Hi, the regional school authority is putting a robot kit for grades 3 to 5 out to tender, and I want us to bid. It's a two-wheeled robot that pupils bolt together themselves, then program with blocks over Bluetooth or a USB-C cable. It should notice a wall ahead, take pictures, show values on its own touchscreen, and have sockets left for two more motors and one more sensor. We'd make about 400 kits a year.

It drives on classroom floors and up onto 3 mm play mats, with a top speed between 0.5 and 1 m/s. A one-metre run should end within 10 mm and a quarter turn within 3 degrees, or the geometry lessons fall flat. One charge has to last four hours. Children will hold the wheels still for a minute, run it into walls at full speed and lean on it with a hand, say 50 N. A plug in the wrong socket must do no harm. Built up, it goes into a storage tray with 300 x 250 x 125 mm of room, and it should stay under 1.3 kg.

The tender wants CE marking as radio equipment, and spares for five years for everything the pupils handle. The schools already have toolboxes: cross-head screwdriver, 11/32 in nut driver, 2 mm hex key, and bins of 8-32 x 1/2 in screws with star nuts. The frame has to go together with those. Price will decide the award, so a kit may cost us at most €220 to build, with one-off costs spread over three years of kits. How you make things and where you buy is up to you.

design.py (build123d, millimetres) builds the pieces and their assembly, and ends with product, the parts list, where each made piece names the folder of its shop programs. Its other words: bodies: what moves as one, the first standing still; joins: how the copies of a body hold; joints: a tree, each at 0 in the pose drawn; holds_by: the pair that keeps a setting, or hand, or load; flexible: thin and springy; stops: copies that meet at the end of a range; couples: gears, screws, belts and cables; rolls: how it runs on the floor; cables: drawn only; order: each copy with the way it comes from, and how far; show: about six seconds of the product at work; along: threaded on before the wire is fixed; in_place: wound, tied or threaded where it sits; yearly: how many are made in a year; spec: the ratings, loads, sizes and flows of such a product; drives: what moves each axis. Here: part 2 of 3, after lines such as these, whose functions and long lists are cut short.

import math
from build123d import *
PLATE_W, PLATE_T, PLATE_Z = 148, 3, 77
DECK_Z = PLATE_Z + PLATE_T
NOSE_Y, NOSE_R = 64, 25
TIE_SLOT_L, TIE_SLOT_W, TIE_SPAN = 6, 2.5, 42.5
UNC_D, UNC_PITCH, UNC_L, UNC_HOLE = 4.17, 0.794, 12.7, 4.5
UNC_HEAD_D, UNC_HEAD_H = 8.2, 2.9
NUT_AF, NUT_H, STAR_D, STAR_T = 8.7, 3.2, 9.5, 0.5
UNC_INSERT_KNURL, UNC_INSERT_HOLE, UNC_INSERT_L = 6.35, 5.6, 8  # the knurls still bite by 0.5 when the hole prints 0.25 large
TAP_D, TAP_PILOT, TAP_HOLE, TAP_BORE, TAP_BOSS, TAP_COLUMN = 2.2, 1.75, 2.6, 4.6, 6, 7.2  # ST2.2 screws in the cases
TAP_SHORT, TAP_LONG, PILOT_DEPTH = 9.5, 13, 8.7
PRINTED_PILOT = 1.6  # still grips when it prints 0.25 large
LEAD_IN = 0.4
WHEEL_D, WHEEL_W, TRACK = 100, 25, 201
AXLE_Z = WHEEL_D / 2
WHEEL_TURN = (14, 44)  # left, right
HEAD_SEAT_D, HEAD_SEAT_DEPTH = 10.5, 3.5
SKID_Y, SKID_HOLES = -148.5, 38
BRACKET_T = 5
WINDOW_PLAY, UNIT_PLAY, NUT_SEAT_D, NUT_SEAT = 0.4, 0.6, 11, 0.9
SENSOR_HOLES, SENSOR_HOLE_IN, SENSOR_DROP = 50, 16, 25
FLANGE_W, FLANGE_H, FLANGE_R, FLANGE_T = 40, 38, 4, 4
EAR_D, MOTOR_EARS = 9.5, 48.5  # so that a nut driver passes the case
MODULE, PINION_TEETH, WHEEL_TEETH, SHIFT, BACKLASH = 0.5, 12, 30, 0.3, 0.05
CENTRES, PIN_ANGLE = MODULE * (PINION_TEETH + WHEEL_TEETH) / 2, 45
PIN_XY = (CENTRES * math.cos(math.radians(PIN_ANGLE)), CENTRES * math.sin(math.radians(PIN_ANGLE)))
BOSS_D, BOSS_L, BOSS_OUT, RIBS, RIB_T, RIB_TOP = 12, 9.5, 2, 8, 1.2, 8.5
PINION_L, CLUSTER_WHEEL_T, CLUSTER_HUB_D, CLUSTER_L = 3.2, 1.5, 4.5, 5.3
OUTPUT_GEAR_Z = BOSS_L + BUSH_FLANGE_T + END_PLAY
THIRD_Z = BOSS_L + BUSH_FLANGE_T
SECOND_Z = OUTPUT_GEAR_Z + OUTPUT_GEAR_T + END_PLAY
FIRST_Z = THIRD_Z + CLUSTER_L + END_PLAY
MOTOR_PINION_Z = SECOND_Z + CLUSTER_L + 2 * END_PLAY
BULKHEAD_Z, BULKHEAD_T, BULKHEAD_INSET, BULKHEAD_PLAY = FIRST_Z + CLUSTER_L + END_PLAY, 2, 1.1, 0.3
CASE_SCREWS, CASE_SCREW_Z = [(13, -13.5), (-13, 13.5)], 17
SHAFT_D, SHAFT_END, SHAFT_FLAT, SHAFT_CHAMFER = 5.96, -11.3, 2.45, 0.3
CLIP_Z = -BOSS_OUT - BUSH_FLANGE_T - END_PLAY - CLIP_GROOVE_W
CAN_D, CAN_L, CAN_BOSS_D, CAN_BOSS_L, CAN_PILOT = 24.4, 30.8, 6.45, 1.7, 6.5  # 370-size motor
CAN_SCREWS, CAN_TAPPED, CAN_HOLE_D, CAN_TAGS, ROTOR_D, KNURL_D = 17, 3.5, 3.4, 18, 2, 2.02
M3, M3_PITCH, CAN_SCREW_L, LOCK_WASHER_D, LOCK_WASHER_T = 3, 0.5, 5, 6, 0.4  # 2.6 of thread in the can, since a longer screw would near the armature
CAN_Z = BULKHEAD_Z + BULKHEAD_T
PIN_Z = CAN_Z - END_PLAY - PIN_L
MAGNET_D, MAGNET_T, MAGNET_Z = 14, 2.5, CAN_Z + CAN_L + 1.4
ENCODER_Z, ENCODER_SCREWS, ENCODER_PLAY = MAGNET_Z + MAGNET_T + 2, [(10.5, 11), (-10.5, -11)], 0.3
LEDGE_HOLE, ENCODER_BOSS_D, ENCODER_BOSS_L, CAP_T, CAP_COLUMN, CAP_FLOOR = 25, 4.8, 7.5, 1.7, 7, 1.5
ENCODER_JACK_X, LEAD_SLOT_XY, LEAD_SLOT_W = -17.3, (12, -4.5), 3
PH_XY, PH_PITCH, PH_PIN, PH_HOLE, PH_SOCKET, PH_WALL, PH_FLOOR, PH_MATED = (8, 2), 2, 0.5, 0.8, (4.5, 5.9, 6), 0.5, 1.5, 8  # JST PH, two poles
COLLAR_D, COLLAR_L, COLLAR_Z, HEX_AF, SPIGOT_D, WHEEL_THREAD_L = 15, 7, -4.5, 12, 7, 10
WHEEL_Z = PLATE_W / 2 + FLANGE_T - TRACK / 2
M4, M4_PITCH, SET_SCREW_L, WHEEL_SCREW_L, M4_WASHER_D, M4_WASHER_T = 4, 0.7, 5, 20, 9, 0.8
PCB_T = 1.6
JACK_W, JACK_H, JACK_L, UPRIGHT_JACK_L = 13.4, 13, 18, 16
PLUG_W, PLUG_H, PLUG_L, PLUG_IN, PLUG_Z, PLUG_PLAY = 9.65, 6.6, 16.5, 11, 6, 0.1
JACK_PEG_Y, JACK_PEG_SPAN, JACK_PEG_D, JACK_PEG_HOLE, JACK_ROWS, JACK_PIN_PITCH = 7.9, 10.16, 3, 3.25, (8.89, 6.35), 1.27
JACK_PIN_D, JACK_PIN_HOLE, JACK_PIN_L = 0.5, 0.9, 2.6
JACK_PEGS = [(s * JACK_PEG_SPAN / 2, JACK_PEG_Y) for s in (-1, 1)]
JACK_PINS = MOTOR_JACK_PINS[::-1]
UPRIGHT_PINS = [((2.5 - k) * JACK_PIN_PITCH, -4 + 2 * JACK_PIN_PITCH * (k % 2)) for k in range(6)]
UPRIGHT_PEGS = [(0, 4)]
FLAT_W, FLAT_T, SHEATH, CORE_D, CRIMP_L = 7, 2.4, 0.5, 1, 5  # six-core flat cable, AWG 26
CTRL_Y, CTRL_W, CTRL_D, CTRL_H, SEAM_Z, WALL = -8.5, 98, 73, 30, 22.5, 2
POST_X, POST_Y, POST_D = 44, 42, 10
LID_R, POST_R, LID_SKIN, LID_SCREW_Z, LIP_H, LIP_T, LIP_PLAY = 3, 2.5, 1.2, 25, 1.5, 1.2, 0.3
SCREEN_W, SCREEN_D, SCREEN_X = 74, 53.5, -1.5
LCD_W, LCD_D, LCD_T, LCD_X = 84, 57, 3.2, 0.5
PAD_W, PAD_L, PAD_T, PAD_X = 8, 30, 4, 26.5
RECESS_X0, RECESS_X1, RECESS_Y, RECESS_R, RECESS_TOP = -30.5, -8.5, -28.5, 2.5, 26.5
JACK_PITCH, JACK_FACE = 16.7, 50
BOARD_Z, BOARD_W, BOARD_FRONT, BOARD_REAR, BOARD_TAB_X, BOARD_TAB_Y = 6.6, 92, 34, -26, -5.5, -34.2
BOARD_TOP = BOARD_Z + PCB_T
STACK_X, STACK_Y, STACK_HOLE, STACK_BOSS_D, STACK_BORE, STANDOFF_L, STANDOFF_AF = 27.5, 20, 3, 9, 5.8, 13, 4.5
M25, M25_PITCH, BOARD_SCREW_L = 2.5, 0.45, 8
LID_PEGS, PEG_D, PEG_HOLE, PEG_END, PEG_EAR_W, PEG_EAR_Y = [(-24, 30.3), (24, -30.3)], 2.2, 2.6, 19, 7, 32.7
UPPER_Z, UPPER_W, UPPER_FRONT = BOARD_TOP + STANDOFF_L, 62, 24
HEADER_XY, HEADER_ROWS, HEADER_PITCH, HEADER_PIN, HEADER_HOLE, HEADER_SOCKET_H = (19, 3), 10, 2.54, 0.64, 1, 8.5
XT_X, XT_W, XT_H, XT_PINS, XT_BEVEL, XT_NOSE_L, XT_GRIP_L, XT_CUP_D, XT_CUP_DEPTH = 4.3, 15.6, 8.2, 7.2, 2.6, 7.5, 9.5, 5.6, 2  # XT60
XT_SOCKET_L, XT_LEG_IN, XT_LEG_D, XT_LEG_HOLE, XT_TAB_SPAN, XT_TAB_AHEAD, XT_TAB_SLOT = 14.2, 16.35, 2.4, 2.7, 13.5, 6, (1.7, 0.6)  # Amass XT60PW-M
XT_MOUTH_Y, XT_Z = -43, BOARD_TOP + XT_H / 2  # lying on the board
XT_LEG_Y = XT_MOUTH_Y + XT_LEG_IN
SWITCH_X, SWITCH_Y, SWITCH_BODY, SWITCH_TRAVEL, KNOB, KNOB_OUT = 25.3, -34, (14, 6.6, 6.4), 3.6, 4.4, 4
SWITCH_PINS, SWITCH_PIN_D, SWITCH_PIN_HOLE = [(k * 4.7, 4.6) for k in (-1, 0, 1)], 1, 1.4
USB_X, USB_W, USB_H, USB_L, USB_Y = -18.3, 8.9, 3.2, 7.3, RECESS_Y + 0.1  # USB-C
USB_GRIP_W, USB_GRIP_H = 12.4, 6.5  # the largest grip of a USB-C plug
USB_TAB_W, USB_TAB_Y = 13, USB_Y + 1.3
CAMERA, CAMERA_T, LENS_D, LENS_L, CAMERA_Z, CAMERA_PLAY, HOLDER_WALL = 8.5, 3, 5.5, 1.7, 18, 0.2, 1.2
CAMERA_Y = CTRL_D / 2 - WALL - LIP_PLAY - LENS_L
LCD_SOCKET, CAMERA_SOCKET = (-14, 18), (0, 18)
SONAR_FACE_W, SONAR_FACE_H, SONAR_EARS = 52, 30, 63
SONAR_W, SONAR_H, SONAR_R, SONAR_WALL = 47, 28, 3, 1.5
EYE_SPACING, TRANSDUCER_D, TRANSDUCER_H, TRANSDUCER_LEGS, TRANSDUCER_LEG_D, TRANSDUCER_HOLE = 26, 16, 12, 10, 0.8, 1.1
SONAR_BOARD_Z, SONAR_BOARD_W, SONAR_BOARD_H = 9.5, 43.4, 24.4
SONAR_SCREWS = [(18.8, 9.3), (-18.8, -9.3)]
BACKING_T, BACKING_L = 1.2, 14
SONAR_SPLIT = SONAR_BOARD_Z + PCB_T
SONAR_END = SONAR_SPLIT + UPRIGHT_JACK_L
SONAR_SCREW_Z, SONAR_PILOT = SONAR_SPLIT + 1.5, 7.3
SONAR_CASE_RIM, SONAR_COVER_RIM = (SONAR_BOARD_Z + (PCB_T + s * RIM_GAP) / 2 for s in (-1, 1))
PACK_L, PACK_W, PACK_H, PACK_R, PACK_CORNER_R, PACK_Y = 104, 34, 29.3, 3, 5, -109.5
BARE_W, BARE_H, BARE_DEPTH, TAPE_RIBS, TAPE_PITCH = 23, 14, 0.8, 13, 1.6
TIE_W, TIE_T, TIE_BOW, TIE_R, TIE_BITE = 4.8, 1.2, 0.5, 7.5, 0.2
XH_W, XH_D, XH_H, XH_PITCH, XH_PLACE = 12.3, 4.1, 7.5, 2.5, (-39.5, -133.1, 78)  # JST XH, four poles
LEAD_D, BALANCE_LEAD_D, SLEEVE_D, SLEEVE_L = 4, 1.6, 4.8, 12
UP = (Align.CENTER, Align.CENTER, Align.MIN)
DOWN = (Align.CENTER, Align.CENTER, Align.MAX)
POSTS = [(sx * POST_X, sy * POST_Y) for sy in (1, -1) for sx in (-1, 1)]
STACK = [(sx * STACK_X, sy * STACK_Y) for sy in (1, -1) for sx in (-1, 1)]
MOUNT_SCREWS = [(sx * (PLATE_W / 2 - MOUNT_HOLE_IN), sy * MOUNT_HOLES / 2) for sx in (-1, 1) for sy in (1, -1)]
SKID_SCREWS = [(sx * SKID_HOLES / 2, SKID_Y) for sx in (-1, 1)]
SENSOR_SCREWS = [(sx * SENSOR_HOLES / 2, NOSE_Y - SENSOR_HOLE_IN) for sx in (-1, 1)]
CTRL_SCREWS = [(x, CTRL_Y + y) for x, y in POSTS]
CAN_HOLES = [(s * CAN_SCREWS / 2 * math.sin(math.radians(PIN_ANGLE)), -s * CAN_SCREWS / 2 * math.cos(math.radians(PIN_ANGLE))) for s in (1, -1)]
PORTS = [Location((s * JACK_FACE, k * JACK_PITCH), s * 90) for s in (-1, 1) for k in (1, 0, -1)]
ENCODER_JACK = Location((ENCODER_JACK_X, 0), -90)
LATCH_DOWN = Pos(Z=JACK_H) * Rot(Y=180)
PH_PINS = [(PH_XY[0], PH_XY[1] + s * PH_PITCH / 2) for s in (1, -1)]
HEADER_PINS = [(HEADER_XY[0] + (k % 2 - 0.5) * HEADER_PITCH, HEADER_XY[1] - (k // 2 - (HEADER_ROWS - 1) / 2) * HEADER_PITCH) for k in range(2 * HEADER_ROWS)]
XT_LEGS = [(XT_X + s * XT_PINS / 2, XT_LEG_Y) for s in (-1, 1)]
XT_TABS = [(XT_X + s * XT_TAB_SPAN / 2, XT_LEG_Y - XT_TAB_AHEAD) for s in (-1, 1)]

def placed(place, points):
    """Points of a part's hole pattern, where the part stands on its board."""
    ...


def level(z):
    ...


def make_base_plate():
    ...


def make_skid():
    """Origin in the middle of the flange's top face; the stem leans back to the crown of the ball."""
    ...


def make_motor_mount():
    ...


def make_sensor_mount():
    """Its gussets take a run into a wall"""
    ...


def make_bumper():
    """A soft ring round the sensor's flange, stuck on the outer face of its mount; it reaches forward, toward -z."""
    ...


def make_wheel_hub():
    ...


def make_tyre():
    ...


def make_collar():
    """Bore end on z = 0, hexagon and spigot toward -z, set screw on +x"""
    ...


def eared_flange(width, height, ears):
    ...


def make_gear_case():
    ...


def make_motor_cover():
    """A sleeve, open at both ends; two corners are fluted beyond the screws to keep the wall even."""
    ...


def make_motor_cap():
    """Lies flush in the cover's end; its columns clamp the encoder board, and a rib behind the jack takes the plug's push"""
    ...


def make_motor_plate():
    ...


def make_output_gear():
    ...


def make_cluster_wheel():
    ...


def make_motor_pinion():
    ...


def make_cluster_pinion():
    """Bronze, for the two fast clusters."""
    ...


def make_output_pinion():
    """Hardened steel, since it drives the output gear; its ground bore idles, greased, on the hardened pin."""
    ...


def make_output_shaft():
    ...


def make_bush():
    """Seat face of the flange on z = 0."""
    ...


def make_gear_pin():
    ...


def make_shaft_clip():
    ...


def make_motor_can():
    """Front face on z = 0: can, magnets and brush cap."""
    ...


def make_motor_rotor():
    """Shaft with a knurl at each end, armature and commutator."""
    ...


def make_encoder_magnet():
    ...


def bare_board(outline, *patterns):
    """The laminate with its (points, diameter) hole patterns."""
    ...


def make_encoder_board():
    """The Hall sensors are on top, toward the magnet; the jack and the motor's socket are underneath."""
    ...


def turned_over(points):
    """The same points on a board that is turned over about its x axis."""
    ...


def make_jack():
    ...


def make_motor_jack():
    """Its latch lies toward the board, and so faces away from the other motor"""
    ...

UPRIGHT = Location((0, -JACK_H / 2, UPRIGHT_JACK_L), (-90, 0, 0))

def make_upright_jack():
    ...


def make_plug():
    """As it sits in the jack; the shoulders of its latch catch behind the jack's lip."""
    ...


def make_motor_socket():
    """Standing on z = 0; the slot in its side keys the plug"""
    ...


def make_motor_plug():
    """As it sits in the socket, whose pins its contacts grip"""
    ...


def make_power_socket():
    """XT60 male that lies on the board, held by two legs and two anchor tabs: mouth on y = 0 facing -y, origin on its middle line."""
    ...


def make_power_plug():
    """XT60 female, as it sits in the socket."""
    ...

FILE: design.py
def make_switch_body():
    """Front face on y = 0, standing on z = 0."""
    width, depth, height = SWITCH_BODY
    with BuildPart() as body:
        Box(width, depth, height, align=(Align.CENTER, Align.MIN, Align.MIN))
        with Locations((0, 0, height / 2)):
            Box(KNOB + SWITCH_TRAVEL, 1, KNOB + 0.2, align=(Align.CENTER, Align.MIN, Align.CENTER), mode=Mode.SUBTRACT)
        with Locations((0, 1, height / 2)):
            Box(KNOB + SWITCH_TRAVEL + 4, 3.2, KNOB + 0.2, align=(Align.CENTER, Align.MIN, Align.CENTER), mode=Mode.SUBTRACT)
        with Locations(*SWITCH_PINS):
            Cylinder(SWITCH_PIN_D / 2, JACK_PIN_L, align=DOWN)
    return body.part


def make_switch_knob():
    out = KNOB_OUT + SWITCH_Y + CTRL_D / 2
    with BuildPart() as knob:
        with Locations((0, -out, 0)):
            Box(KNOB, out + 1.1, KNOB, align=(Align.CENTER, Align.MIN, Align.CENTER))
        chamfer(knob.edges().group_by(Axis.Y)[0], 0.3)
        with Locations((0, 1.1, 0)):
            Box(KNOB + 3.6, 3, KNOB, align=(Align.CENTER, Align.MIN, Align.CENTER))
    return knob.part


def make_usb_socket():
    """Mouth on y = 0 facing -y, hanging under z = 0."""
    with BuildPart() as socket:
        with BuildSketch(Plane.XZ):
            with Locations((0, -USB_H / 2)):
                RectangleRounded(USB_W, USB_H, 1.3)
        extrude(amount=-USB_L)
        with BuildSketch(Plane.XZ):
            with Locations((0, -USB_H / 2)):
                RectangleRounded(8.34, 2.56, 1.1)
                Rectangle(6.7, 0.7, mode=Mode.SUBTRACT)
        extrude(amount=-6.2, mode=Mode.SUBTRACT)
    return socket.part


def make_header_socket():
    with BuildPart() as socket:
        Box(2 * HEADER_PITCH, HEADER_ROWS * HEADER_PITCH, HEADER_SOCKET_H, align=UP)
        with GridLocations(HEADER_PITCH, HEADER_PITCH, 2, HEADER_ROWS):
            Box(HEADER_PIN, HEADER_PIN, JACK_PIN_L, align=DOWN)
            with Locations((0, 0, HEADER_SOCKET_H)):
                Box(HEADER_PIN + 0.1, HEADER_PIN + 0.1, 6.5, align=DOWN, mode=Mode.SUBTRACT)
    return socket.part


def make_header_pins():
    """Hanging under z = 0."""
    with BuildPart() as header:
        Box(2 * HEADER_PITCH, HEADER_ROWS * HEADER_PITCH, HEADER_PITCH, align=DOWN)
        with Locations((0, 0, JACK_PIN_L)), GridLocations(HEADER_PITCH, HEADER_PITCH, 2, HEADER_ROWS):
            Box(HEADER_PIN, HEADER_PIN, JACK_PIN_L + HEADER_PITCH + 6, align=DOWN)
    return header.part


# ======== Controller
def recess(grow=0):
    """The bay in the rear wall that lets a USB plug reach its socket."""
    with BuildSketch() as bay:
        with Locations(((RECESS_X0 + RECESS_X1) / 2, RECESS_Y + grow)):
            RectangleRounded(RECESS_X1 - RECESS_X0 + 2 * grow, CTRL_D / 2, RECESS_R + grow, align=(Align.CENTER, Align.MAX))
    return bay.sketch


def rails():
    """The two side rails that end in the corner posts."""
    with BuildSketch() as both:
        with GridLocations(2 * POST_X, 0, 2, 1):
            SlotCenterToCenter(2 * POST_Y, POST_D, rotation=90)
    return both.sketch


TONGUE_X = (XT_X - XT_W / 2 - LIP_PLAY, SWITCH_X + (KNOB + SWITCH_TRAVEL) / 2 + 1)
TONGUE_Z = XT_Z + XT_H / 2 + LIP_PLAY


def controller_plan():
    sides, bay = rails(), recess()
    with BuildSketch() as plan:
        Rectangle(CTRL_W, CTRL_D)
        add(sides)
        add(bay, mode=Mode.SUBTRACT)
        fillet(plan.vertices().filter_by(lambda v: abs(v.Y + CTRL_D / 2) < 0.01 and RECESS_X0 - 1 < v.X < RECESS_X1 + 1), RECESS_R - 0.5)
    return plan.sketch


def make_controller_base():
    plan, bay_wall = controller_plan(), recess(WALL)
    rear, above = -CTRL_D / 2 + WALL / 2, (Align.MIN, Align.CENTER, Align.MIN)
    with BuildPart() as base:
        with BuildSketch():
            add(plan)
        extrude(amount=SEAM_Z)
        chamfer(base.edges().group_by(Axis.Z)[0], 0.5)
        with BuildSketch(level(WALL)):
            RectangleRounded(CTRL_W - 2 * WALL, CTRL_D - 2 * WALL, 1)
            add(bay_wall, mode=Mode.SUBTRACT)
        extrude(amount=SEAM_Z, mode=Mode.SUBTRACT)
        # Bosses, screwed from below, and ledges under the main board's jacks and power socket
        with Locations(*STACK):
            Cylinder(STACK_BOSS_D / 2, BOARD_Z, align=UP)
            Cylinder(STACK_HOLE / 2, BOARD_Z, align=UP, mode=Mode.SUBTRACT)
            Cylinder(STACK_BORE / 2, BOARD_Z - WALL, align=UP, mode=Mode.SUBTRACT)
        with Locations((XT_X, rear, WALL)):
            Box(WALL, XT_LEG_Y - rear, BOARD_Z - WALL, align=(Align.CENTER, Align.MIN, Align.MIN))
        with Locations((0, 0, WALL)), GridLocations(CTRL_W - 2 * WALL - 3, JACK_PITCH, 2, 2):
            Box(3, WALL, BOARD_Z - WALL, align=UP)
        # Notches, open to the top, for jacks, power socket, switch and USB socket
        with Locations((0, 0, BOARD_TOP - LIP_PLAY)), GridLocations(CTRL_W - WALL, JACK_PITCH, 2, 3):
            Box(WALL, JACK_W + 2 * LIP_PLAY, SEAM_Z, align=UP, mode=Mode.SUBTRACT)
        with Locations((TONGUE_X[0], rear, XT_Z - XT_H / 2 - LIP_PLAY)):
            Box(XT_W + 2 * LIP_PLAY, WALL, SEAM_Z, align=above, mode=Mode.SUBTRACT)
        with Locations((2 * SWITCH_X - TONGUE_X[1], rear, BOARD_TOP + 0.3)):
            Box(2 * (TONGUE_X[1] - SWITCH_X), WALL, SEAM_Z, align=above, mode=Mode.SUBTRACT)
        with Locations((TONGUE_X[0], rear, TONGUE_Z)):
            Box(TONGUE_X[1] - TONGUE_X[0], WALL, SEAM_Z, align=above, mode=Mode.SUBTRACT)
        with Locations((USB_X, RECESS_Y + WALL / 2, UPPER_Z - USB_H - LIP_PLAY)):
            Box(USB_W + 2 * LIP_PLAY, WALL, SEAM_Z, align=UP, mode=Mode.SUBTRACT)
        with Locations((USB_X, USB_TAB_Y - LIP_PLAY, UPPER_Z - 1)):
            Box(USB_TAB_W + 4 * LIP_PLAY, WALL, SEAM_Z, align=(Align.CENTER, Align.MIN, Align.MIN), mode=Mode.SUBTRACT)
        with BuildSketch(Plane.XZ.offset(-CTRL_D / 2)):
            with Locations((0, CAMERA_Z)):
                Circle(LENS_D / 2 + LIP_PLAY)
        extrude(amount=WALL, mode=Mode.SUBTRACT)
        # Each post takes an insert from below and a lid screw from above
        with Locations(*POSTS):
            Cylinder(UNC_INSERT_HOLE / 2, UNC_L - PLATE_T + 1.3, align=UP, mode=Mode.SUBTRACT)
        with Locations(*[(x, y, SEAM_Z) for x, y in POSTS]):
            Cylinder(PRINTED_PILOT / 2, PILOT_DEPTH, align=DOWN, mode=Mode.SUBTRACT)
    return base.part


def make_controller_lid():
    sides, plan, bay_wall = rails(), controller_plan(), recess(WALL + LIP_PLAY)
    under = CTRL_H - LID_SKIN
    with BuildPart() as bay:
        with BuildSketch(Plane.YZ):
            Polygon((-CTRL_D / 2, SEAM_Z), (RECESS_Y - LIP_T, SEAM_Z), (-CTRL_D / 2, RECESS_TOP), align=None)
        extrude(amount=RECESS_X0 - RECESS_R)
        extrude(plan, CTRL_H, mode=Mode.SUBTRACT)
    with BuildPart() as ends:
        with BuildSketch(level(SEAM_Z)):
            add(sides)
        extrude(amount=CTRL_H - SEAM_Z)
        fillet(ends.edges().group_by(Axis.Z)[-1], POST_R)
    with BuildPart() as lid:
        with Locations((0, 0, SEAM_Z)):
            Box(2 * POST_X, CTRL_D, CTRL_H - SEAM_Z, align=UP)
        fillet(lid.edges().group_by(Axis.Z)[-1].filter_by(Axis.X), LID_R)
        add(ends.part)
        with BuildSketch(level(SEAM_Z)):
            RectangleRounded(CTRL_W - 2 * (WALL + LIP_PLAY + LIP_T), CTRL_D - 2 * (WALL + LIP_PLAY + LIP_T), 1)
            add(bay_wall, mode=Mode.SUBTRACT)
        extrude(amount=under - LCD_T - SEAM_Z, mode=Mode.SUBTRACT)
        with Locations((LCD_X, 0, SEAM_Z)):
            Box(LCD_W + 2 * WINDOW_PLAY, LCD_D + 2 * WINDOW_PLAY, under - SEAM_Z, align=UP, mode=Mode.SUBTRACT)
        with Locations((SCREEN_X, 0, under)):
            Box(SCREEN_W, SCREEN_D, LID_SKIN, align=UP, mode=Mode.SUBTRACT)
        # The USB bay's roof slopes up to the rear face, and clears the plug's grip
        add(bay.part, mode=Mode.SUBTRACT)
        with Locations((USB_X, RECESS_Y, UPPER_Z - USB_H / 2)):
            Box(USB_GRIP_W + 2 * LIP_PLAY, CTRL_D / 2, USB_GRIP_H + 2 * LIP_PLAY, mode=Mode.SUBTRACT)
        # Lips locate it in the base; the tongue closes the wall over power socket and switch
        with BuildSketch(level(SEAM_Z)):
            RectangleRounded(CTRL_W - 2 * (WALL + LIP_PLAY), CTRL_D - 2 * (WALL + LIP_PLAY), 1)
            RectangleRounded(CTRL_W - 2 * (WALL + LIP_PLAY + LIP_T), CTRL_D - 2 * (WALL + LIP_PLAY + LIP_T), 1, mode=Mode.SUBTRACT)
            Rectangle(CTRL_W, 3 * JACK_PITCH, mode=Mode.SUBTRACT)
            Rectangle(2 * (WALL + 1 - RECESS_X0), CTRL_D, mode=Mode.SUBTRACT)
        extrude(amount=-LIP_H)
        with Locations((sum(TONGUE_X) / 2, -CTRL_D / 2 + WALL / 2, SEAM_Z)):
            Box(TONGUE_X[1] - TONGUE_X[0] - 2 * LIP_PLAY, WALL, SEAM_Z - TONGUE_Z - LIP_PLAY, align=DOWN)
        # Two pegs locate the display board, and a square pocket sets the camera upright
        with Locations(*[(x, y, PEG_END) for x, y in LID_PEGS]):
            Cylinder(PEG_D / 2, under - PEG_END, align=UP)
        chamfer(lid.edges().filter_by(GeomType.CIRCLE).filter_by_position(Axis.Z, PEG_END - 0.01, PEG_END + 0.01), LEAD_IN)
        pocket = CAMERA + 2 * CAMERA_PLAY
        with BuildSketch(Plane.XZ.offset(-CAMERA_Y - LENS_L)):
            with Locations((0, under)):
                Rectangle(pocket + 2 * HOLDER_WALL, under - CAMERA_Z + pocket / 2 + HOLDER_WALL, align=(Align.CENTER, Align.MAX))
            with Locations((0, CAMERA_Z)):
                Circle(LENS_D / 2 + LIP_PLAY, mode=Mode.SUBTRACT)
        extrude(amount=LENS_L + CAMERA_T - 1)
        with Locations((0, CAMERA_Y, CAMERA_Z)):
            Box(pocket, CAMERA_T, pocket, align=(Align.CENTER, Align.MAX, Align.CENTER), mode=Mode.SUBTRACT)
        with Locations(*[(x, y, CTRL_H) for x, y in POSTS]):
            CounterBoreHole(TAP_HOLE / 2, TAP_BORE / 2, CTRL_H - LID_SCREW_Z)
    return lid.part


def main_board_outline():
    with BuildSketch() as outline:
        side = BOARD_W / 2
        Polygon((-side, BOARD_REAR), (BOARD_TAB_X, BOARD_REAR), (BOARD_TAB_X, BOARD_TAB_Y), (side, BOARD_TAB_Y), (side, BOARD_FRONT), (-side, BOARD_FRONT), align=None)
        fillet(outline.vertices(), 1.5)
        with Locations(*XT_TABS):
            SlotOverall(*XT_TAB_SLOT, rotation=90, mode=Mode.SUBTRACT)
    return outline.sketch


def make_main_board():
    jacks = [(placed(port, points), d) for port in PORTS for points, d in ((JACK_PEGS, JACK_PEG_HOLE), (JACK_PINS, JACK_PIN_HOLE))]
    return bare_board(main_board_outline(), (STACK, STACK_HOLE), (XT_LEGS, XT_LEG_HOLE), (HEADER_PINS, HEADER_HOLE),
                      (placed(Pos(SWITCH_X, SWITCH_Y), SWITCH_PINS), SWITCH_PIN_HOLE), *jacks)


def display_board_outline():
    """It is fitted turned over about x, parts downward; a tab brings the USB socket flush with the wall, and two ears take the lid's pegs."""
    with BuildSketch() as outline:
        with Locations((0, -(UPPER_FRONT + BOARD_REAR) / 2)):
            RectangleRounded(UPPER_W, UPPER_FRONT - BOARD_REAR, 1.5)
        with Locations((USB_X, -USB_TAB_Y)):
            Rectangle(USB_TAB_W, USB_L, align=(Align.CENTER, Align.MAX))
        with Locations(*[(x, math.copysign(PEG_EAR_Y / 2, y)) for x, y in turned_over(LID_PEGS)]):
            RectangleRounded(PEG_EAR_W, PEG_EAR_Y, 1.5)
        fillet(outline.vertices().filter_by(lambda v: min(abs(abs(v.X - x) - PEG_EAR_W / 2) for x, y in LID_PEGS) < 0.01 and abs(v.Y) < -BOARD_REAR + 0.01), 1)
    return outline.sketch


def make_display_board():
    return bare_board(display_board_outline(), (STACK, STACK_HOLE), (turned_over(HEADER_PINS), HEADER_HOLE), (turned_over(LID_PEGS), PEG_HOLE))


def make_touchscreen():
    with BuildPart() as screen:
        Box(LCD_W, LCD_D, LCD_T, align=DOWN)
    return screen.part


def make_screen_pad():
    """At its free thickness: squeezed by 30 %, it holds the screen up against a finger"""
    with BuildPart() as pad:
        Box(PAD_W, PAD_L, PAD_T, align=UP)
    return pad.part


def make_camera():
    """Lens toward +y, from the face that is glued in the lid's pocket"""
    with BuildPart() as camera:
        Box(CAMERA, CAMERA_T, CAMERA, align=(Align.CENTER, Align.MAX, Align.CENTER))
        with BuildSketch(Plane.XZ):
            Circle(LENS_D / 2)
        extrude(amount=-LENS_L)
    return camera.part


def make_standoff():
    with BuildPart() as standoff:
        with BuildSketch():
            RegularPolygon(STANDOFF_AF / 2, 6, major_radius=False)
        extrude(amount=STANDOFF_L)
        Hole(M25 / 2)
    return standoff.part


# ======== Ultrasonic unit
def make_sensor_case():
    flange = eared_flange(SONAR_FACE_W, SONAR_FACE_H, SONAR_EARS)
    with BuildPart() as case:
        extrude(flange, FLANGE_T)
        fillet(case.faces().sort_by(Axis.Z)[0].outer_wire().edges(), 0.8)
        with BuildSketch():
            RectangleRounded(SONAR_W, SONAR_H, SONAR_R)
        extrude(amount=SONAR_CASE_RIM)
        with BuildSketch(level(WALL)):
            RectangleRounded(SONAR_W - 2 * SONAR_WALL, SONAR_H - 2 * SONAR_WALL, SONAR_R - SONAR_WALL)
        extrude(amount=SONAR_SPLIT, mode=Mode.SUBTRACT)
        with BuildSketch(level(WALL)):
            with Locations(*[(x + math.copysign(0.6, x), y + math.copysign(0.6, y)) for x, y in SONAR_SCREWS]):
                RectangleRounded(TAP_BOSS + 0.4, TAP_BOSS + 0.4, 2.6)
        extrude(amount=SONAR_BOARD_Z - WALL)
        with Locations(*[(x, y, SONAR_BOARD_Z) for x, y in SONAR_SCREWS]):
            Cylinder(PRINTED_PILOT / 2, SONAR_PILOT, align=DOWN, mode=Mode.SUBTRACT)
        with GridLocations(SONAR_EARS, 0, 2, 1):
            Cylinder(UNC_HOLE / 2, FLANGE_T, align=UP, mode=Mode.SUBTRACT)
        with GridLocations(EYE_SPACING, 0, 2, 1):
            Cylinder(TRANSDUCER_D / 2 + WINDOW_PLAY, SONAR_BOARD_Z, align=UP, mode=Mode.SUBTRACT)
    return case.part


def make_sensor_cover():
    rim = SONAR_COVER_RIM
    with BuildPart() as cover:
        with BuildSketch(level(rim)):
            RectangleRounded(SONAR_W, SONAR_H, SONAR_R)
        extrude(amount=SONAR_END - rim)
        chamfer(cover.edges().group_by(Axis.Z)[-1], 0.6)
        with BuildSketch(level(rim)):
            RectangleRounded(SONAR_W - 2 * SONAR_WALL, SONAR_H - 2 * SONAR_WALL, SONAR_R - SONAR_WALL)
        extrude(amount=SONAR_END - SONAR_WALL - rim, mode=Mode.SUBTRACT)
        with BuildSketch(level(SONAR_SPLIT)):
            with Locations(*SONAR_SCREWS):
                RectangleRounded(TAP_COLUMN, TAP_COLUMN, 2.4)
            # Ribs back the board at both sides of each transducer, and take a blow on it
            with GridLocations(JACK_W + 2 * LIP_PLAY + BACKING_T, 0, 2, 1):
                Rectangle(BACKING_T, BACKING_L)
            with GridLocations(SONAR_W - 2 * SONAR_WALL, 0, 2, 1):
                Rectangle(2 * BACKING_T, BACKING_L)
        extrude(amount=SONAR_END - SONAR_WALL - SONAR_SPLIT)
        with Locations((0, 0, SONAR_END)):
            Box(JACK_W + 2 * LIP_PLAY, JACK_H + 2 * LIP_PLAY, SONAR_WALL, align=DOWN, mode=Mode.SUBTRACT)
        with Locations(*[(x, y, SONAR_END) for x, y in SONAR_SCREWS]):
            CounterBoreHole(TAP_HOLE / 2, TAP_BORE / 2, SONAR_END - SONAR_SCREW_Z)
    return cover.part


TRANSDUCER_PADS = [(sx * EYE_SPACING / 2, sy * TRANSDUCER_LEGS / 2) for sx in (-1, 1) for sy in (1, -1)]


def make_sensor_board():
    """Chips and jack on top, transducers underneath."""
    with BuildSketch() as outline:
        RectangleRounded(SONAR_BOARD_W, SONAR_BOARD_H, 1.5)
    return bare_board(outline.sketch, (SONAR_SCREWS, TAP_HOLE), (UPRIGHT_PEGS, JACK_PEG_HOLE), (UPRIGHT_PINS, JACK_PIN_HOLE), (TRANSDUCER_PADS, TRANSDUCER_HOLE))


def make_transducer():
    """Base on z = 0, mouth toward -z."""
    with BuildPart() as can:
        Cylinder(TRANSDUCER_D / 2, TRANSDUCER_H, align=DOWN)
        fillet(can.edges().group_by(Axis.Z)[0], 0.6)
        with Locations((0, 0, -TRANSDUCER_H)):
            Cylinder(TRANSDUCER_D / 2 - 1.5, 1.2, align=UP, mode=Mode.SUBTRACT)
        with GridLocations(0, TRANSDUCER_LEGS, 1, 2):
            Cylinder(TRANSDUCER_LEG_D / 2, JACK_PIN_L, align=UP)
    return can.part


# ======== Battery
def make_battery():
    """Three pouch cells in shrink sleeve; the sleeve rounds over the ends and leaves the ribbed filament tape bare there."""
    with BuildPart() as pack:
        with BuildSketch():
            RectangleRounded(PACK_L, PACK_W, PACK_CORNER_R)
        extrude(amount=PACK_H)
        fillet(pack.edges().filter_by(Plane.XY), PACK_R)
        with BuildSketch(Plane.YZ.offset(-PACK_L / 2), Plane.YZ.offset(PACK_L / 2)):
            with Locations((0, PACK_H / 2)):
                RectangleRounded(BARE_W, BARE_H, BARE_H / 2 - 1)
        extrude(amount=BARE_DEPTH, both=True, mode=Mode.SUBTRACT)
        with Locations((0, 0, PACK_H / 2)), GridLocations(PACK_L - 2 * BARE_DEPTH, TAPE_PITCH, 2, TAPE_RIBS):
            Cylinder(TAPE_PITCH / 3, BARE_H + 1)
    return pack.part


def make_balance_plug():
    """The leads go in on z = 0."""
    with BuildPart() as plug:
        Box(XH_W, XH_D, XH_H, align=DOWN)
        Box(XH_W + 1, XH_D + 0.6, 1, align=DOWN)
        with Locations((0, -XH_D / 2, 0)), GridLocations(3 * XH_PITCH, 0, 2, 1):
            Box(0.9, 1.6, XH_H, align=DOWN)
        with Locations((0, 0, -XH_H)), GridLocations(XH_PITCH, 0, 4, 1):
            Box(1, 1, XH_H - 2, align=UP, mode=Mode.SUBTRACT)
    return plug.part


def make_cable_tie():
    """Origin on the plate's top face; it bows over the pack, bites into its sleeve and runs through the plate, with its head underneath."""
    half = TIE_SPAN / 2
    with BuildSketch() as inside:
        side = [(half, -PLATE_T), (half, 0), (half + TIE_BOW, PACK_H - TIE_BITE)]
        Polygon(*side, *[(-y, z) for y, z in side[::-1]], align=None)
        fillet(inside.vertices().group_by(Axis.Y)[-1], TIE_R)
    with BuildPart() as tie:
        with BuildSketch(Plane.YZ):
            add(inside.sketch)
            offset(amount=TIE_T)
            add(inside.sketch, mode=Mode.SUBTRACT)
        extrude(amount=TIE_W / 2, both=True)
        with Locations((0, half / 2, -PLATE_T - TIE_T / 2)):
            Box(TIE_W + 3, 7, 6, align=DOWN)
    return tie.part


# ======== Fasteners
def pan_screw(d, length, head_d, head_h, point=None):
    """Cross-recessed; point is the (length, diameter) of a tapping screw's tip."""
    tip, tip_d = point or (0.12 * d, 0.77 * d)
    with BuildPart() as screw:
        with BuildSketch(Plane.XZ):
            with BuildLine():
                Polyline((0.25 * head_d, head_h), (0, head_h), (0, -length), (tip_d / 2, -length), (d / 2, tip - length), (d / 2, 0), (head_d / 2, 0), (head_d / 2, 0.42 * head_h))
                SagittaArc((head_d / 2, 0.42 * head_h), (0.25 * head_d, head_h), -0.11 * head_h)
            make_face()
        revolve(axis=Axis.Z)
        with BuildSketch(Plane.XZ, Plane.YZ):
            Polygon((-0.27 * head_d, head_h), (-0.08 * head_d, 0.25 * head_h), (0.08 * head_d, 0.25 * head_h), (0.27 * head_d, head_h), align=None)
        extrude(amount=0.06 * head_d, both=True, mode=Mode.SUBTRACT)
    return screw.part


def make_frame_screw():
    return pan_screw(UNC_D, UNC_L, UNC_HEAD_D, UNC_HEAD_H)


def with_washer(plain, d, thickness):
    """A screw whose captive washer stands on z = 0."""
    with BuildPart() as screw:
        Cylinder(d / 2, thickness, align=UP)
        with Locations((0, 0, thickness)):
            add(plain)
    return screw.part


def make_wheel_screw():
    return with_washer(pan_screw(M4, WHEEL_SCREW_L, 8, 3.1), M4_WASHER_D, M4_WASHER_T)


def make_motor_screw():
    return with_washer(pan_screw(M3, CAN_SCREW_L, 5.6, 2.4), LOCK_WASHER_D, LOCK_WASHER_T)


def make_board_screw():
    return pan_screw(M25, BOARD_SCREW_L, 5, 2.1)


def make_tapping_screw(length):
    return pan_screw(TAP_D, length, 4.2, 1.8, (1.75, 0.4))


def make_star_nut():
    """The captive toothed washer stands on z = 0."""
    with BuildPart() as nut:
        with BuildSketch():
            Circle(STAR_D / 2)
            with PolarLocations(STAR_D / 2, 10):
                Rectangle(2, 1, mode=Mode.SUBTRACT)
        extrude(amount=STAR_T)
        with BuildSketch(level(STAR_T)):
            RegularPolygon(NUT_AF / 2, 6, major_radius=False)
        extrude(amount=NUT_H)
        Hole(UNC_D / 2)
    return nut.part


def make_set_screw():
    with BuildPart() as screw:
        Cylinder(M4 / 2, SET_SCREW_L, align=DOWN)
        chamfer(screw.edges().group_by(Axis.Z)[0], 0.45)
        with BuildSketch():
            RegularPolygon(1, 6, major_radius=False)
        extrude(amount=-1.5, mode=Mode.SUBTRACT)
    return screw.part


def make_post_insert():
    """Drawn at the size of its hole, without the knurls that melt into the nylon"""
    with BuildPart() as insert:
        Cylinder(UNC_INSERT_HOLE / 2, UNC_INSERT_L, align=DOWN)
        Hole(UNC_D / 2)
    return insert.part


# ======== Where things stand
OVER = Rot(180, 0, 0)
FLANGE_X = PLATE_W / 2 + FLANGE_T
# The same gearmotor serves both sides, rolled so that its jack faces the tail
MOTORS = [Location(Plane((s * FLANGE_X, 0, AXLE_Z), x_dir=(0, 1, 0), z_dir=(-s, 0, 0))) for s in (-1, 1)]
MOUNTS = [Location(Plane((s * PLATE_W / 2, 0, AXLE_Z), x_dir=(0, -s, 0), z_dir=(-s, 0, 0))) for s in (-1, 1)]
SHAFTS = [motor * Rot(Z=turn) for motor, turn in zip(MOTORS, WHEEL_TURN)]
WHEELS = [shaft * Pos(Z=WHEEL_Z) for shaft in SHAFTS]
CLUSTERS = [(Pos(*PIN_XY, THIRD_Z), 1), (Pos(0, 0, SECOND_Z), 0), (Pos(*PIN_XY, FIRST_Z), 1)]
CTRL = Pos(0, CTRL_Y, DECK_Z)
SENSOR_MOUNT = Location(Plane((0, NOSE_Y, PLATE_Z - SENSOR_DROP), x_dir=(1, 0, 0), z_dir=(0, -1, 0)))
SONAR = SENSOR_MOUNT * Pos(Z=-FLANGE_T)
JACKS = [CTRL * Pos(Z=BOARD_TOP) * port for port in PORTS]
ENCODERS = [motor * Pos(Z=ENCODER_Z + PCB_T) for motor in MOTORS]
MOTOR_JACKS = [encoder * ENCODER_JACK for encoder in ENCODERS]
# Left motor on port B, right motor on port C, sensor on port S1
PLUGS = [JACKS[0], MOTOR_JACKS[0] * LATCH_DOWN, JACKS[3], MOTOR_JACKS[1] * LATCH_DOWN, JACKS[4], SONAR * Pos(Z=SONAR_SPLIT) * UPRIGHT]
XT = CTRL * Pos(XT_X, XT_MOUTH_Y, XT_Z)
SWITCH = CTRL * Pos(SWITCH_X, SWITCH_Y, BOARD_TOP)
# Head's seat and grip of the fourteen screws that take nuts
BOLTS = [(Pos(x, y, DECK_Z), PLATE_T + BRACKET_T) for x, y in SKID_SCREWS + SENSOR_SCREWS + MOUNT_SCREWS]
BOLTS += [(unit * Pos(s * ears / 2, 0, 0) * OVER, FLANGE_T + BRACKET_T - NUT_SEAT) for unit, ears in ((SONAR, SONAR_EARS), (MOTORS[0], MOTOR_EARS), (MOTORS[1], MOTOR_EARS)) for s in (-1, 1)]


def meshed(teeth, on_pin):
    """Gears on the main axis point a tooth at the pin; those on the pin meet it with a gap."""
    return Rot(Z=PIN_ANGLE + on_pin * 180 / teeth)


# ======== Cables
X, Y, Z = Vector(1, 0, 0), Vector(0, 1, 0), Vector(0, 0, 1)


def at(place, *point):
    return [round(v, 3) for v in (place * Pos(*point)).position]


def way(place, direction):
    return [round(v, 3) for v in Vector(at(place, *direction)) - Vector(at(place, 0, 0, 0))]


def wire(d, finish, route, place=Pos()):
    """route: (point, heading) pairs."""
    return {"d": d, "finish": finish, "through": [["chassis", at(place, *p), way(place, Vector(h).normalized())] for p, h in route]}


def cable_run(start, route, end):
    """The middle line of a flat cable from plug to plug, and a line beside it that gives its twist; route: (point, heading, across)."""
    back = (0, PLUG_IN - PLUG_L, PLUG_Z)
    route = [(at(start, *back), way(start, -Y), way(start, X)), *route, (at(end, *back), way(end, Y), way(end, X))]
    points, headings = [Vector(point) for point, _, _ in route], [Vector(heading).normalized() for _, heading, _ in route]
    beside, last = [], Vector(route[0][2])
    for point, heading, (_, _, across) in zip(points, headings, route):
        across = (Vector(across) - heading * heading.dot(Vector(across))).normalized()
        last = across if across.dot(last) > 0 else -across
        beside.append(point + last)
    return Edge.make_spline(points, headings), Edge.make_spline(beside, headings)


def make_flat_cable(middle, beside):
    """The sheath, as it lies in the robot; each end is crimped in its plug."""
    with BuildPart() as cable:
        with BuildSketch(Plane(middle @ 0, x_dir=beside @ 0 - middle @ 0, z_dir=middle % 0)):
            SlotOverall(FLAT_W, FLAT_T)
            SlotOverall(FLAT_W - 2 * SHEATH, FLAT_T - 2 * SHEATH, mode=Mode.SUBTRACT)
        sweep(path=middle, binormal=beside)
        for end in cable.faces().filter_by(GeomType.PLANE):
            extrude(end, CRIMP_L)
    return cable.part


def cores(middle):
    steps = round(middle.length / 5)
    ends = [(middle @ t + (middle % t) * (2 * t - 1) * CRIMP_L, middle % t) for t in (0, 1)]
    return wire(CORE_D, "copper", [ends[0], *[(middle @ (k / steps), middle % (k / steps)) for k in range(steps + 1)], ends[1]])


# Each flat cable runs back beside the battery and drops through a cut-out, twisted so that pin 1 meets pin 1
LEFT_MOTOR_ROUTE = [((-64.2, 3.2, 92.7), (-1, -1.25, -0.3), (-0.5, 0.5, 0.7)), ((-68, -14, 90), (0, -1, -0.15), Z), ((-62.5, -67, 86), (0.15, -1, -0.07), Z),
                    ((-56.5, -104, 83.8), (0.1, -1, 0), Z), ((-53.8, -122.5, 83.8), (0.4, -1, 0), Z), ((-43.5, -129, 82.3), (1, -0.08, -0.55), (0.5, 0.05, 0.85)),
                    ((-37, -128.3, 73), (0.35, 0.3, -1), (0.9, 0.1, 0.35)), ((-30, -110, 66), (0.3, 1, -0.1), X), ((-12, -48, 51), (0.1, 1, -0.1), (-0.5, 0, 1))]
RIGHT_MOTOR_ROUTE = [((64.5, 3.5, 92.7), (1, -1.2, -0.35), (0.5, 0.5, 0.7)), ((68, -15, 91), -Y, Z), ((64, -60, 95), (-0.05, -1, 0.03), Z), ((61, -100, 94.5), (-0.1, -1, 0), Z),
                     ((56, -123.5, 94), (-0.45, -1, -0.15), Z), ((46, -133.5, 87.5), (-1, -0.3, -0.9), (-0.6, -0.2, 0.7)), ((40, -133.5, 77), (-0.3, 0.2, -1), (-1, 0, 0.3)),
                     ((35, -115, 66), (-0.3, 1, -0.1), X), ((12, -48, 51), (-0.1, 1, -0.1), (0.5, 0, 1))]
SENSOR_ROUTE = [((61.2, -10.7, 93.9), (1, -0.85, -0.1), (0.65, 0.65, -0.4)), ((63.9, -16.5, 93.5), (0.03, -1, -0.1), (0.5, 0, -0.85)), ((63, -36, 92.5), (-0.05, -1, -0.03), Z),
                ((61, -62, 92.5), (-0.06, -1, 0), Z), ((58, -100, 92.5), (-0.1, -1, 0), Z), ((54, -122, 92), (-0.4, -1, -0.15), Z),
                ((45, -130.3, 86.5), (-1, -0.25, -0.9), (-0.6, -0.2, 0.7)), ((39.5, -130, 78), (-0.3, 0.3, -1), (-1, 0, 0.3)), ((36, -116, 70.3), (-0.25, 1, 0), X),
                ((12, -50, 72.5), (-0.35, 1, 0), X), ((0, 8, 72.5), Y, X), ((0, 22, 63.5), (0, 0.45, -1), X), ((0, 28.5, 53.6), (0, 1, -0.75), X)]
RUNS = [cable_run(PLUGS[2 * k], route, PLUGS[2 * k + 1]) for k, route in enumerate((LEFT_MOTOR_ROUTE, RIGHT_MOTOR_ROUTE, SENSOR_ROUTE))]
LEADS_OUT = [at(XT, s * XT_PINS / 2, XT_CUP_DEPTH - XT_GRIP_L, 0) for s in (-1, 1)]
PACK_REAR = PACK_Y - PACK_W / 2

PLUS_ROUTE = [(LEADS_OUT[0], -Y), ((3.5, -74, 87.5), (0, -1, -0.4)), ((-12, -84.5, 83), -X), ((-42, -88, 87), (-1, -0.1, 0.25)), ((-57.5, -96, 88), (-0.6, -1, -0.1)),
              ((-62, -110, 85.5), (0, -1, -0.1)), ((-59, -122, 85.5), (0.6, -1, 0.1)), ((-49.5, PACK_REAR + 1, 89), (1, 0.3, 0.5))]
MINUS_ROUTE = [(LEADS_OUT[1], -Y), ((11, -74, 88), (0.1, -1, -0.3)), ((-3, -84.5, 87), (-1, -0.1, 0)), ((-40, -88.5, 91.5), (-1, -0.05, 0.1)), ((-55.5, -95.5, 93), (-0.6, -1, 0)),
               ((-59.5, -111, 92), -Y), ((-54, -124.5, 93.5), (0.8, -0.6, 0.15)), ((-43, PACK_REAR, 96), (1, 0.45, 0.2))]


def balance_lead(k):
    """From the pack's corner to pole k of the balance plug, which hangs under the left cut-out; pole 3 is plus."""
    x, y, z = XH_PLACE
    pole = x + (k - 1.5) * XH_PITCH
    return [((-48.5 - 0.5 * k, PACK_REAR, 91.5 - k * BALANCE_LEAD_D), (-0.5 - 0.2 * k, -1, -0.2)), ((-48.5 - 1.7 * k, -131.5 - 1.2 * k, 87 - k), (0.5, -1, -0.4)),
            ((pole - 4.5, y - 1.1 * k, 84), (1, 0.15 * k, -0.35)), ((pole, y, z), -Z)]


def motor_lead(side):
    """From a tag of the motor flat along its end cap, where a dab of silicone keeps it off the magnet, through the slot in the board's edge and over into the plug."""
    end, (x, y), (pin_x, pin_y) = CAN_Z + CAN_L + 0.7, LEAD_SLOT_XY, PH_PINS[side < 0]
    top, y = ENCODER_Z + PCB_T + PH_MATED, y + 0.55 * side
    round_cap = [Vector(CAN_D / 2 - 1.2, 0, end).rotate(Axis.Z, angle) for angle in ((65, 35, 5) if side > 0 else (-65, -48))]
    return [((0, side * CAN_TAGS / 2, end), (1, 0.3 * side, 0)), *[(point, side * point.cross(Z)) for point in round_cap],
            ((x, y, ENCODER_Z - 1), Z), ((x, y, top), Z), (((x + pin_x) / 2, (y + pin_y) / 2, top + 3.8), (pin_x - x, pin_y - y, 0)), ((pin_x, pin_y, top), -Z)]


def battery_lead(route, finish):
    """It leaves the XT60 plug in a shrink sleeve, and runs on bare of it to the pack."""
    start = Edge.make_spline([Vector(point) for point, _ in route[:2]], [Vector(heading).normalized() for _, heading in route[:2]])
    plug, sleeve_end = [(start @ t, start % t) for t in (0, SLEEVE_L / start.length)]
    return wire(SLEEVE_D, finish, [plug, sleeve_end]), wire(LEAD_D, finish, [sleeve_end, *route[1:]])


# Both flex tails are plugged in while the lid lies upside down, with the display board's sockets in the open
LCD_UNDER, FLEX_MOUTH = CTRL_H - LID_SKIN - LCD_T, (UPPER_FRONT - 1.5, UPPER_Z - 0.6)
LCD_FLEX = [((LCD_SOCKET[0], *point), heading) for point, heading in (
    ((BOARD_REAR + 2, LCD_UNDER), (0, 1, -0.3)), ((-10, LCD_UNDER - 1.4), Y), ((UPPER_FRONT - 2, LCD_UNDER - 1.4), Y), ((UPPER_FRONT + 2, UPPER_Z + 1), -Z), (FLEX_MOUTH, -Y))]
CAMERA_FLEX = [((CAMERA_SOCKET[0], *point), heading) for point, heading in (
    ((CAMERA_Y - CAMERA_T, CAMERA_Z - 3), (0, -1, -0.5)), ((UPPER_FRONT + 3, CAMERA_Z - 4), -Y), ((UPPER_FRONT + 1, CAMERA_Z - 2), Z), ((UPPER_FRONT + 1, CAMERA_Z + 0.8), Z), (FLEX_MOUTH, -Y))]


if __name__ == "__main__":
    jack, plug, frame_screw, star_nut = make_jack(), make_plug(), make_frame_screw(), make_star_nut()
    motor_mount, gear_case, motor_cover, motor_plate = make_motor_mount(), make_gear_case(), make_motor_cover(), make_motor_plate()
    bush, gear_pin, output_shaft, shaft_clip = make_bush(), make_gear_pin(), make_output_shaft(), make_shaft_clip()
    output_gear, cluster_pinion, cluster_wheel, motor_pinion = make_output_gear(), make_cluster_pinion(), make_cluster_wheel(), make_motor_pinion()
    can, rotor, magnet, encoder_board = make_motor_can(), make_motor_rotor(), make_encoder_magnet(), make_encoder_board()
    collar, set_screw, hub, tyre, wheel_screw = make_collar(), make_set_screw(), make_wheel_hub(), make_tyre(), make_wheel_screw()
    motor_screw, board_screw, standoff, transducer = make_motor_screw(), make_board_screw(), make_standoff(), make_transducer()
    tapping_screw, case_screw, screen_pad = make_tapping_screw(TAP_SHORT), make_tapping_screw(TAP_LONG), make_screen_pad()
    motor_cap, motor_jack, motor_socket, motor_plug = make_motor_cap(), make_motor_jack(), make_motor_socket(), make_motor_plug()
    output_pinion, post_insert = make_output_pinion(), make_post_insert()
    assembly = Compound(children=[
        Pos(Z=PLATE_Z) * make_base_plate(),  # Base plate-1
        Pos(0, SKID_Y, PLATE_Z) * make_skid(),  # Skid-1
        *[place * motor_mount for place in MOUNTS],  # Motor mount
        SENSOR_MOUNT * make_sensor_mount(),  # Sensor mount-1
        SENSOR_MOUNT * make_bumper(),  # Bumper-1
        *[place * frame_screw for place, grip in BOLTS],  # Frame screw
        *[Pos(x, y, PLATE_Z) * OVER * frame_screw for x, y in CTRL_SCREWS],  # Frame screw
        *[place * Pos(Z=-grip) * OVER * star_nut for place, grip in BOLTS],  # Star nut
        *[motor * gear_case for motor in MOTORS],  # Gear case
        *[motor * seat * bush for motor in MOTORS for seat in (Pos(Z=-BOSS_OUT), Pos(Z=BOSS_L) * OVER)],  # Bush
        *[motor * Pos(*PIN_XY, PIN_Z) * gear_pin for motor in MOTORS],  # Gear pin
        *[shaft * output_shaft for shaft in SHAFTS],  # Output shaft
        *[shaft * Pos(Z=CLIP_Z) * shaft_clip for shaft in SHAFTS],  # Shaft clip
        *[motor * Pos(Z=OUTPUT_GEAR_Z) * meshed(WHEEL_TEETH, 0) * output_gear for motor in MOTORS],  # Output gear
        *[motor * at * meshed(PINION_TEETH, on_pin) * output_pinion for motor in MOTORS for at, on_pin in CLUSTERS[:1]],  # Output pinion
        *[motor * at * meshed(PINION_TEETH, on_pin) * cluster_pinion for motor in MOTORS for at, on_pin in CLUSTERS[1:]],  # Cluster pinion
        *[motor * at * Pos(Z=PINION_L) * meshed(WHEEL_TEETH, on_pin) * cluster_wheel for motor in MOTORS for at, on_pin in CLUSTERS],  # Cluster wheel
        *[motor * Pos(Z=MOTOR_PINION_Z) * meshed(PINION_TEETH, 0) * motor_pinion for motor in MOTORS],  # Motor pinion
        *[motor * Pos(Z=BULKHEAD_Z) * motor_plate for motor in MOTORS],  # Motor plate
        *[motor * Pos(x, y, BULKHEAD_Z) * OVER * motor_screw for motor in MOTORS for x, y in CAN_HOLES],  # Motor screw
        *[motor * Pos(Z=CAN_Z) * can for motor in MOTORS],  # Motor can
        *[motor * Pos(Z=CAN_Z) * rotor for motor in MOTORS],  # Motor rotor
        *[motor * Pos(Z=MAGNET_Z) * magnet for motor in MOTORS],  # Encoder magnet
        *[encoder * OVER * encoder_board for encoder in ENCODERS],  # Encoder board
        *[place * motor_jack for place in MOTOR_JACKS],  # Motor jack
        *[encoder * Pos(*PH_XY) * motor_socket for encoder in ENCODERS],  # Motor socket
        *[encoder * Pos(*PH_XY) * motor_plug for encoder in ENCODERS],  # Motor plug
        *[encoder * Pos(x, y, CAP_FLOOR) * tapping_screw for encoder in ENCODERS for x, y in ENCODER_SCREWS],  # Encoder screw
        *[motor * motor_cap for motor in MOTORS],  # Motor cap
        *[motor * motor_cover for motor in MOTORS],  # Motor cover
        *[motor * Pos(x, y, CASE_SCREW_Z) * OVER * case_screw for motor in MOTORS for x, y in CASE_SCREWS],  # Case screw
        *[shaft * Pos(Z=COLLAR_Z) * collar for shaft in SHAFTS],  # Collar
        *[shaft * Pos(SHAFT_FLAT + SET_SCREW_L, 0, COLLAR_Z - COLLAR_L / 2) * Rot(Y=90) * set_screw for shaft in SHAFTS],  # Set screw
        *[wheel * hub for wheel in WHEELS],  # Wheel hub
        *[wheel * tyre for wheel in WHEELS],  # Tyre
        *[wheel * Pos(Z=HEAD_SEAT_DEPTH - WHEEL_W / 2) * OVER * wheel_screw for wheel in WHEELS],  # Wheel screw
        CTRL * make_controller_base(),  # Controller base-1
        CTRL * make_controller_lid(),  # Controller lid-1
        *[CTRL * Pos(x, y) * OVER * post_insert for x, y in POSTS],  # Post insert
        CTRL * Pos(Z=BOARD_Z) * make_main_board(),  # Main board-1
        *[place * jack for place in JACKS],  # Jack
        XT * make_power_socket(),  # Power socket-1
        SWITCH * make_switch_body(),  # Switch body-1
        SWITCH * Pos(-SWITCH_TRAVEL / 2, 0, SWITCH_BODY[2] / 2) * make_switch_knob(),  # Switch knob-1
        *[CTRL * Pos(x, y, BOARD_TOP) * standoff for x, y in STACK],  # Standoff
        CTRL * Pos(Z=UPPER_Z + PCB_T) * OVER * make_display_board(),  # Display board-1
        CTRL * Pos(*HEADER_XY, BOARD_TOP) * make_header_socket(),  # Header socket-1
        CTRL * Pos(*HEADER_XY, UPPER_Z) * make_header_pins(),  # Header pins-1
        CTRL * Pos(USB_X, USB_Y, UPPER_Z) * make_usb_socket(),  # USB socket-1
        *[CTRL * Pos(x, y, UPPER_Z + PCB_T) * board_screw for x, y in STACK],  # Board screw
        *[CTRL * Pos(x, y, BOARD_Z - WALL) * OVER * board_screw for x, y in STACK],  # Board screw
        *[CTRL * Pos(s * PAD_X, 0, UPPER_Z + PCB_T) * screen_pad for s in (-1, 1)],  # Screen pad
        CTRL * Pos(LCD_X, 0, CTRL_H - LID_SKIN) * make_touchscreen(),  # Touchscreen-1
        CTRL * Pos(0, CAMERA_Y, CAMERA_Z) * make_camera(),  # Camera-1
        *[CTRL * Pos(x, y, LID_SCREW_Z) * tapping_screw for x, y in POSTS],  # Lid screw
        SONAR * make_sensor_case(),  # Sensor case-1
        SONAR * make_sensor_cover(),  # Sensor cover-1
        SONAR * Pos(Z=SONAR_BOARD_Z) * make_sensor_board(),  # Sensor board-1
        *[SONAR * Pos(s * EYE_SPACING / 2, 0, SONAR_BOARD_Z) * transducer for s in (-1, 1)],  # Transducer
        SONAR * Pos(Z=SONAR_SPLIT) * make_upright_jack(),  # Upright jack-1
        *[SONAR * Pos(x, y, SONAR_SCREW_Z) * tapping_screw for x, y in SONAR_SCREWS],  # Lid screw
        Pos(0, PACK_Y, DECK_Z) * make_battery(),  # Battery-1
        Pos(0, PACK_Y, DECK_Z) * make_cable_tie(),  # Cable tie-1
        XT * make_power_plug(),  # Power plug-1
        Pos(*XH_PLACE) * make_balance_plug(),  # Balance plug-1
        *[place * plug for place in PLUGS],  # Plug
        make_flat_cable(*RUNS[0]),  # Left motor cable-1
        make_flat_cable(*RUNS[1]),  # Right motor cable-1
        make_flat_cable(*RUNS[2]),  # Sensor cable-1
    ])


# ======== Product
def copies(piece, *numbers):
    return [f"{piece}-{n}" for n in numbers]


def put(names, direction, travel=25, place=Pos(), **more):
    return {"put": names if isinstance(names, list) else [names], "from": way(place, direction), "travel": travel, **more}


def first(*names):
    return {"put": list(names)}


def made(name, material, finish, **more):
    return {name: {"folder": name.lower().replace(" ", "_"), "material": material, "finish": finish, **more}}


def bought(name, finish, material, grams, *threads):
    return {"bought": name, "finish": finish, "material": material, "grams": grams, **({"threads": list(threads)} if threads else {})}


def thread(male, d, pitch, start, end, x=0, y=0):
    return {"male": male, "d": d, "pitch": pitch, "from": [x, y, start], "to": [x, y, end]}


FLAT_CABLES = ["Left motor cable", "Right motor cable", "Sensor cable"]
SIDES = [(1, "left"), (2, "right")]
GEARS = ["third cluster", "second cluster", "first cluster"]


def cluster(n, k):
    """Pinion and wheel of cluster k (0 next to the output) in gearmotor n."""
    return [f"Cluster pinion-{2 * n - 2 + k}" if k else f"Output pinion-{n}", f"Cluster wheel-{3 * n - 2 + k}"]


def drive_steps(n, side):
    """One gearmotor, built up and bolted to its mount."""
    m, shaft, pair = MOTORS[n - 1], SHAFTS[n - 1], (2 * n - 1, 2 * n)
    ears = (9 + 2 * n, 10 + 2 * n)
    return [
        {"group": f"{side} output", "steps": [first(f"Output shaft-{n}"), put(f"Output gear-{n}", Z, 12, m)]},
        *[{"group": f"{side} {gear}", "steps": [first(cluster(n, k)[0]), put(cluster(n, k)[1], Z, 6, m)]} for k, gear in enumerate(GEARS)],
        {"group": f"{side} motor", "steps": [
            first(f"Motor can-{n}", f"Motor rotor-{n}"), put(f"Motor plate-{n}", -Z, 10, m), put(copies("Motor screw", *pair), -Z, 10, m),
            put(f"Motor pinion-{n}", -Z, 6, m), put(f"Encoder magnet-{n}", Z, 6, m)]},
        {"group": f"{side} encoder", "steps": [first(f"Encoder board-{n}"), put([f"Motor jack-{n}", f"Motor socket-{n}"], Z, 6, m)]},
        # The gears get synthetic grease as they go in. The motor comes with its plug on two short leads, which stand out of the cover's open end
        {"group": f"{side} gearmotor", "steps": [
            first(f"Gear case-{n}"), put(f"Bush-{pair[0]}", -Z, 8, m), put(f"Bush-{pair[1]}", Z, 20, m), put(f"Gear pin-{n}", Z, 25, m),
            put(f"@{side} output", Z, 35, m), put(f"Shaft clip-{n}", -X, 35, shaft), *[put(f"@{side} {gear}", Z, 16, m) for gear in GEARS],
            put(f"@{side} motor", Z, 10, m), put(f"Motor cover-{n}", Z, 40, m), put(copies("Case screw", *pair), -Z, 35, m),
            put(f"@{side} encoder", Z, 20, m), put(f"Motor plug-{n}", Z, 16, m), put(f"Motor cap-{n}", Z, 18, m), put(copies("Encoder screw", *pair), Z, 25, m),
            put(f"Collar-{n}", -Z, 12, m), put(f"Set screw-{n}", X, 25, shaft)]},
        {"group": f"{side} drive", "steps": [
            first(f"Motor mount-{n}"), put(f"@{side} gearmotor", -Z, 80, m), put(copies("Frame screw", *ears), -Z, 20, m), put(copies("Star nut", *ears), Z, 80, m)]},
        {"group": f"{side} wheel", "steps": [first(f"Wheel hub-{n}"), {"put": [f"Tyre-{n}"], "in_place": "poured"}]},
    ]


def cable_steps(name, plug):
    """A flat cable gets its two plugs, and is then led through its cut-out and plugged in."""
    return [{"group": name, "steps": [first(f"{name}-1"), *[put(f"Plug-{k}", Y, 8, PLUGS[k - 1]) for k in (plug, plug + 1)]]}, {"put": [f"@{name}"], "in_place": "threaded"}]


CONTROLLER_STEPS = [
    {"group": "main board", "steps": [
        first("Main board-1"), put([*copies("Jack", *range(1, 7)), "Power socket-1", "Header socket-1"], Z, 10), put(["Switch body-1", "Switch knob-1"], Z, 10)]},
    {"group": "display board", "steps": [
        first("Display board-1"), put(["Header pins-1", "USB socket-1", *copies("Standoff", 1, 2, 3, 4)], -Z, 10),
        put(copies("Board screw", 1, 2, 3, 4), Z, 12), put(copies("Screen pad", 1, 2), Z, 12)]},
    {"group": "controller base", "steps": [first("Controller base-1"), put(copies("Post insert", 1, 2, 3, 4), -Z, 12)]},
    # It is built up in the upturned lid, so that both flex sockets and the header are mated in the open; the base goes over it last
    {"group": "controller", "steps": [
        first("Controller lid-1"), put("Touchscreen-1", -Z, 20), {"put": ["Camera-1"], "path": [[0, -5, 0], [0, 0, -15]]}, put("@display board", -Z, 20),
        put("@main board", -Z, 20), put("@controller base", -Z), put(copies("Board screw", 5, 6, 7, 8), -Z, 15), put(copies("Lid screw", 1, 2, 3, 4), Z, 20)]},
]
SENSOR_STEPS = [
    {"group": "sensor board", "steps": [first("Sensor board-1"), put(copies("Transducer", 1, 2), Y, 8), put("Upright jack-1", -Y, 8)]},
    {"group": "sensor", "steps": [first("Sensor case-1"), put("@sensor board", -Y, 20), put("Sensor cover-1", -Y, 20), put(copies("Lid screw", 5, 6), -Y, 28)]},
    {"group": "sensor bracket", "steps": [first("Sensor mount-1"), put("Bumper-1", Y, 15)]},
]

WHITE, BLACK, RED = "#f0f0ea plastic", "#1c1c1c plastic", "#e8372c rubber"
MOTOR = "DC motor RK-370, 12 V, 6000 rpm, 20 mN m and 1.3 A at stall, with rear shaft"
POWER_SWITCH = "slide switch SPDT, right angle, with detent, 30 V 5 A"

product = {
    "name": "Two-wheeled classroom robot",
    "yearly": 400,
    "pieces": {
        **made("Base plate", "acrylic", "#5a1482 plastic"),
        **made("Skid", "PETG", BLACK),
        **made("Motor mount", "PETG", BLACK),
        **made("Sensor mount", "PETG", BLACK),
        **made("Wheel hub", "PA6", "#eeeee2 plastic"),
        **made("Tyre", "TPE", "black rubber"),
